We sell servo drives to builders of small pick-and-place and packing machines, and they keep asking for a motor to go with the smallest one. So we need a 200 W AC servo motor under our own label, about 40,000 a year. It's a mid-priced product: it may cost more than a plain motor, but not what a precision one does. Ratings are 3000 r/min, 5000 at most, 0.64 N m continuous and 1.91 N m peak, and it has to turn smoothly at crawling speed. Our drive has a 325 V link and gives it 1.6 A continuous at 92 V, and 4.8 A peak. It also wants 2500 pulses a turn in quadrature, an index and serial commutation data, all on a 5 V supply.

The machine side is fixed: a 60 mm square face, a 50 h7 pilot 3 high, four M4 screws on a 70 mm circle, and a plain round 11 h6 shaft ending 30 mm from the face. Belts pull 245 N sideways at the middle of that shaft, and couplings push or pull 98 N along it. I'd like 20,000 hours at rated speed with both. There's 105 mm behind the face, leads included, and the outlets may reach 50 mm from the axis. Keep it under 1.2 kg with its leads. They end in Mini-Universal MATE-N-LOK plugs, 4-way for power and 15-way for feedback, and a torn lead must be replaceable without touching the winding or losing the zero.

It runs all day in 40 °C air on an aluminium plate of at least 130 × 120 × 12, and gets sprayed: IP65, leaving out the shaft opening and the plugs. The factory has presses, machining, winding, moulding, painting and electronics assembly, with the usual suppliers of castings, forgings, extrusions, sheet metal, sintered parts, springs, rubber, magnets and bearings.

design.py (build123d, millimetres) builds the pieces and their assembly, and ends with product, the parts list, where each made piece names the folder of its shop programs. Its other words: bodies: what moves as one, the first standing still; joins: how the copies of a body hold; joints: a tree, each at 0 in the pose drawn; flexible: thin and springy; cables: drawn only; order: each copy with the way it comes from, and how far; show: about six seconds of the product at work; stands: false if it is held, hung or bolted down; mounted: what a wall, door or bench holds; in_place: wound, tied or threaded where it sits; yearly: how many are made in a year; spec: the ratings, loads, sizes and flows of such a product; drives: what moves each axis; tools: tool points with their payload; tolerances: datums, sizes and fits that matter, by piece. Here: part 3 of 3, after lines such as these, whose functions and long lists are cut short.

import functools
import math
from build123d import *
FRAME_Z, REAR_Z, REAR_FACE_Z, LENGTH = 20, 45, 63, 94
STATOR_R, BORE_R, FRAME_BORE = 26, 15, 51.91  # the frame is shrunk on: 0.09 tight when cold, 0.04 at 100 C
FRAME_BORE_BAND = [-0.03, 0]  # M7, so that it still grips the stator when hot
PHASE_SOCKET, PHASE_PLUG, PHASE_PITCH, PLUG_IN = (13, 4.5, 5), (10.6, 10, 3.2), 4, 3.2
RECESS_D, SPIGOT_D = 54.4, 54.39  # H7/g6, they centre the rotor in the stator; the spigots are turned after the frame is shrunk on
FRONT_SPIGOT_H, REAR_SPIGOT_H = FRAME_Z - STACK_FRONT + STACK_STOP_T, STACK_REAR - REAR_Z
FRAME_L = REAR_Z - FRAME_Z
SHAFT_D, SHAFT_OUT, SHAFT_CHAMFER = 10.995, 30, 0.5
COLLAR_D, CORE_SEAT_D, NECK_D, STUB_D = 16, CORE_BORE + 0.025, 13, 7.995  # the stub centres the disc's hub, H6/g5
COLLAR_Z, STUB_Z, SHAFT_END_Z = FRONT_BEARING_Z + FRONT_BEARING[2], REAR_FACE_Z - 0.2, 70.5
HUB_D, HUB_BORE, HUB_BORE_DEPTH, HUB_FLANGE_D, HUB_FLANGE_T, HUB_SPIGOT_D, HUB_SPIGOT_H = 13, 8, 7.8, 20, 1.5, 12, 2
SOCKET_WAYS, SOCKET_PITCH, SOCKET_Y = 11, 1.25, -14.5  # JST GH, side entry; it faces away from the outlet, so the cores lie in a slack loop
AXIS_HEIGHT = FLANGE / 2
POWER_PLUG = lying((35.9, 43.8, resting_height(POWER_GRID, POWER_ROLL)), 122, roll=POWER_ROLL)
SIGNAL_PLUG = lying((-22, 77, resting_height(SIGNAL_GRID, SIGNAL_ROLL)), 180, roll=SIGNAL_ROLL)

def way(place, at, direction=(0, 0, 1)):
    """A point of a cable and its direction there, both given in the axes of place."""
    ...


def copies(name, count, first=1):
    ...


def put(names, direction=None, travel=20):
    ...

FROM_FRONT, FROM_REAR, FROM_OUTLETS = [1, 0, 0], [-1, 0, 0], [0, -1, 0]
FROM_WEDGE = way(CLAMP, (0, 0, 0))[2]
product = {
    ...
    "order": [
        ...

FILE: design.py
        {"group": "rear end", "steps": [put("Rear bracket-1"), put("Earth lug-1", FROM_FRONT), put("Earth lock washer-1", FROM_FRONT), put("Earth screw-1", FROM_FRONT),
                                        put("O-ring-2", FROM_FRONT, 10)]},
        {"group": "detector", "steps": [put("Detector board-1"), put("Photodetector-1", FROM_REAR, 5), put("Slit mask-1", FROM_REAR, 5), put("Stacking header-1", FROM_REAR, 5)]},
        # The hub turns on a master stub while the disc's track is centred under a microscope, to 0.005, and bonded.
        {"group": "disc", "steps": [put("Disc hub-1"), put("Code disc-1", FROM_REAR, 8)]},
        {"group": "main board", "steps": [put("Encoder board-1"), put(["Comparator-1", "Microcontroller-1", "Line driver-1"], FROM_REAR, 5), put("Lead socket-1", FROM_REAR, 5), put("Encoder LED-1", FROM_FRONT, 8),
                                          put("Header socket-1", FROM_FRONT, 8), put("Dust ring-1", FROM_FRONT, 12)]},
        # The encoder cable is fixed in the cover on the bench, before its contacts are latched into the lead plug.
        {"group": "cover", "steps": [put("Encoder cover-1"), put("Encoder grommet-1", FROM_WEDGE, 12), put("Cable stop ring-2", FROM_WEDGE, 12),
                                     put("Cable clamp-1", FROM_WEDGE, 12), put(copies("Clamp screw", 2), FROM_WEDGE)]},
        {"group": "power plug", "steps": [put("Power plug-1"), put(copies("Power contact", 4), way(POWER_PLUG, (0, 0, 0), (0, 0, -1))[2], 25)]},
        {"group": "encoder plug", "steps": [put("Encoder plug-1"), put(copies("Signal contact", SOCKET_WAYS), way(SIGNAL_PLUG, (0, 0, 0), (0, 0, -1))[2], 25)]},
        put("Frame-1"),
        put("@wound stator", FROM_REAR, 45),
        put("@rear end", FROM_REAR, 25),
        # The rotor is held between centres, the rear one through the open seat, until both bearings are seated.
        put("@rotor", FROM_FRONT, 75),
        put("@front end", FROM_FRONT, 55),
        put(copies("Tie screw", 4), FROM_FRONT, 60),
        put("Snap ring-1", FROM_REAR, 15),
        put("Bearing retainer-1", FROM_REAR),
        put(copies("Retainer screw", 3), FROM_REAR),
        put("Encoder base-1", FROM_REAR),
        put(copies("Base screw", 2), FROM_REAR, 25),
        put("@detector", FROM_REAR),
        # The height from the bearing's inner ring to the mask is gauged, and gives the shim.
        put("Hub shim-1", FROM_REAR),
        put("@disc", FROM_REAR, 25),
        # The mask is aligned to the track under a microscope, through the disc, before its board is screwed tight.
        put(copies("Detector screw", 2), FROM_REAR),
        put("@main board", FROM_REAR),
        put(copies("Board screw", 3), FROM_REAR),
        # The power cable, with grommet, stop ring and contacts on it, is plugged in from outside; the cap then goes over it.
        put("Cap gasket-1", FROM_OUTLETS),
        put(["Phase plug-1", "Earth receptacle-1"], FROM_OUTLETS),
        put("Power grommet-1", FROM_OUTLETS),
        put("Cable stop ring-1", FROM_OUTLETS),
        put("Power cap-1", FROM_OUTLETS),
        put(copies("Cap screw", 2), FROM_OUTLETS),
        put("Cover gasket-1", FROM_REAR, 30),
        {"put": ["Lead plug-1"], "path": [[0, PLUG_IN + 0.05, 0], [-15, 0, 0]]},
        # Direct current holds the rotor on a pole. With the encoder running, the pin spanner turns the hub to U's edge and holds it while this screw is tightened.
        put("Hub screw-1", FROM_REAR),
        put("@cover", FROM_REAR, 35),
        put(copies("Cover screw", 4), FROM_REAR, 45),
        put(["Power sleeve-1", "Encoder sleeve-1"], [0, 0, 1], 60),
        put("@power plug", [0, 0, 1], 60),
        put("@encoder plug", [0, 0, 1], 60),
    ],
    "show": [{"move": {"shaft": 90}, "seconds": 0.7}, {"move": {"shaft": 180}, "seconds": 0.7}, {"move": {"shaft": -180}, "seconds": 1.2},
             {"move": {"shaft": 2160}, "seconds": 3.4, "steady": True}],
    # The fits that hold the stator, centre the rotor in it, and centre the disc on the shaft
    "tolerances": {
        "Frame": {"features": [{"at": [FRAME_BORE / 2, 0, FRAME_L / 2], "size": FRAME_BORE_BAND},
                               *[{"at": [SPIGOT_D / 2, 0, z], "size": "h6"} for z in (-FRONT_SPIGOT_H / 2, FRAME_L + REAR_SPIGOT_H / 2)]]},
        "Front bracket": {"features": [{"at": [RECESS_D / 2, 0, FRAME_Z - FRONT_SPIGOT_H / 2], "size": "H7"}]},
        "Rear bracket": {"features": [{"at": [RECESS_D / 2, 0, REAR_SPIGOT_H / 2], "size": "H7"}]},
        "Shaft": {"features": [{"at": [STUB_D / 2, 0, (STUB_Z + SHAFT_END_Z) / 2], "size": "h5"}]},
        "Disc hub": {"features": [{"at": [HUB_BORE / 2, 0, HUB_BORE_DEPTH / 2], "size": "H6"}]},
    },
    "stands": False,
    "mounted": ["Front bracket-1"],
    "spec": {
        "grams": 1000,  # with its two cables
        "volts": 92, "watts": 200, "ip": 65,  # IP65 leaves out the shaft's gap and the plugs
        "mates": [["Front bracket-1", "PCD 70"]],
        "loads": [{"on": "Shaft-1", "newtons": 245, "way": [0, 0, -1], "at": [SHAFT_OUT / 2, 0, AXIS_HEIGHT]},
                  {"on": "Shaft-1", "newtons": 98, "way": [-1, 0, 0], "at": [SHAFT_OUT, 0, AXIS_HEIGHT]},
                  {"joint": "shaft", "newton_metres": 1.91}],
    },
}
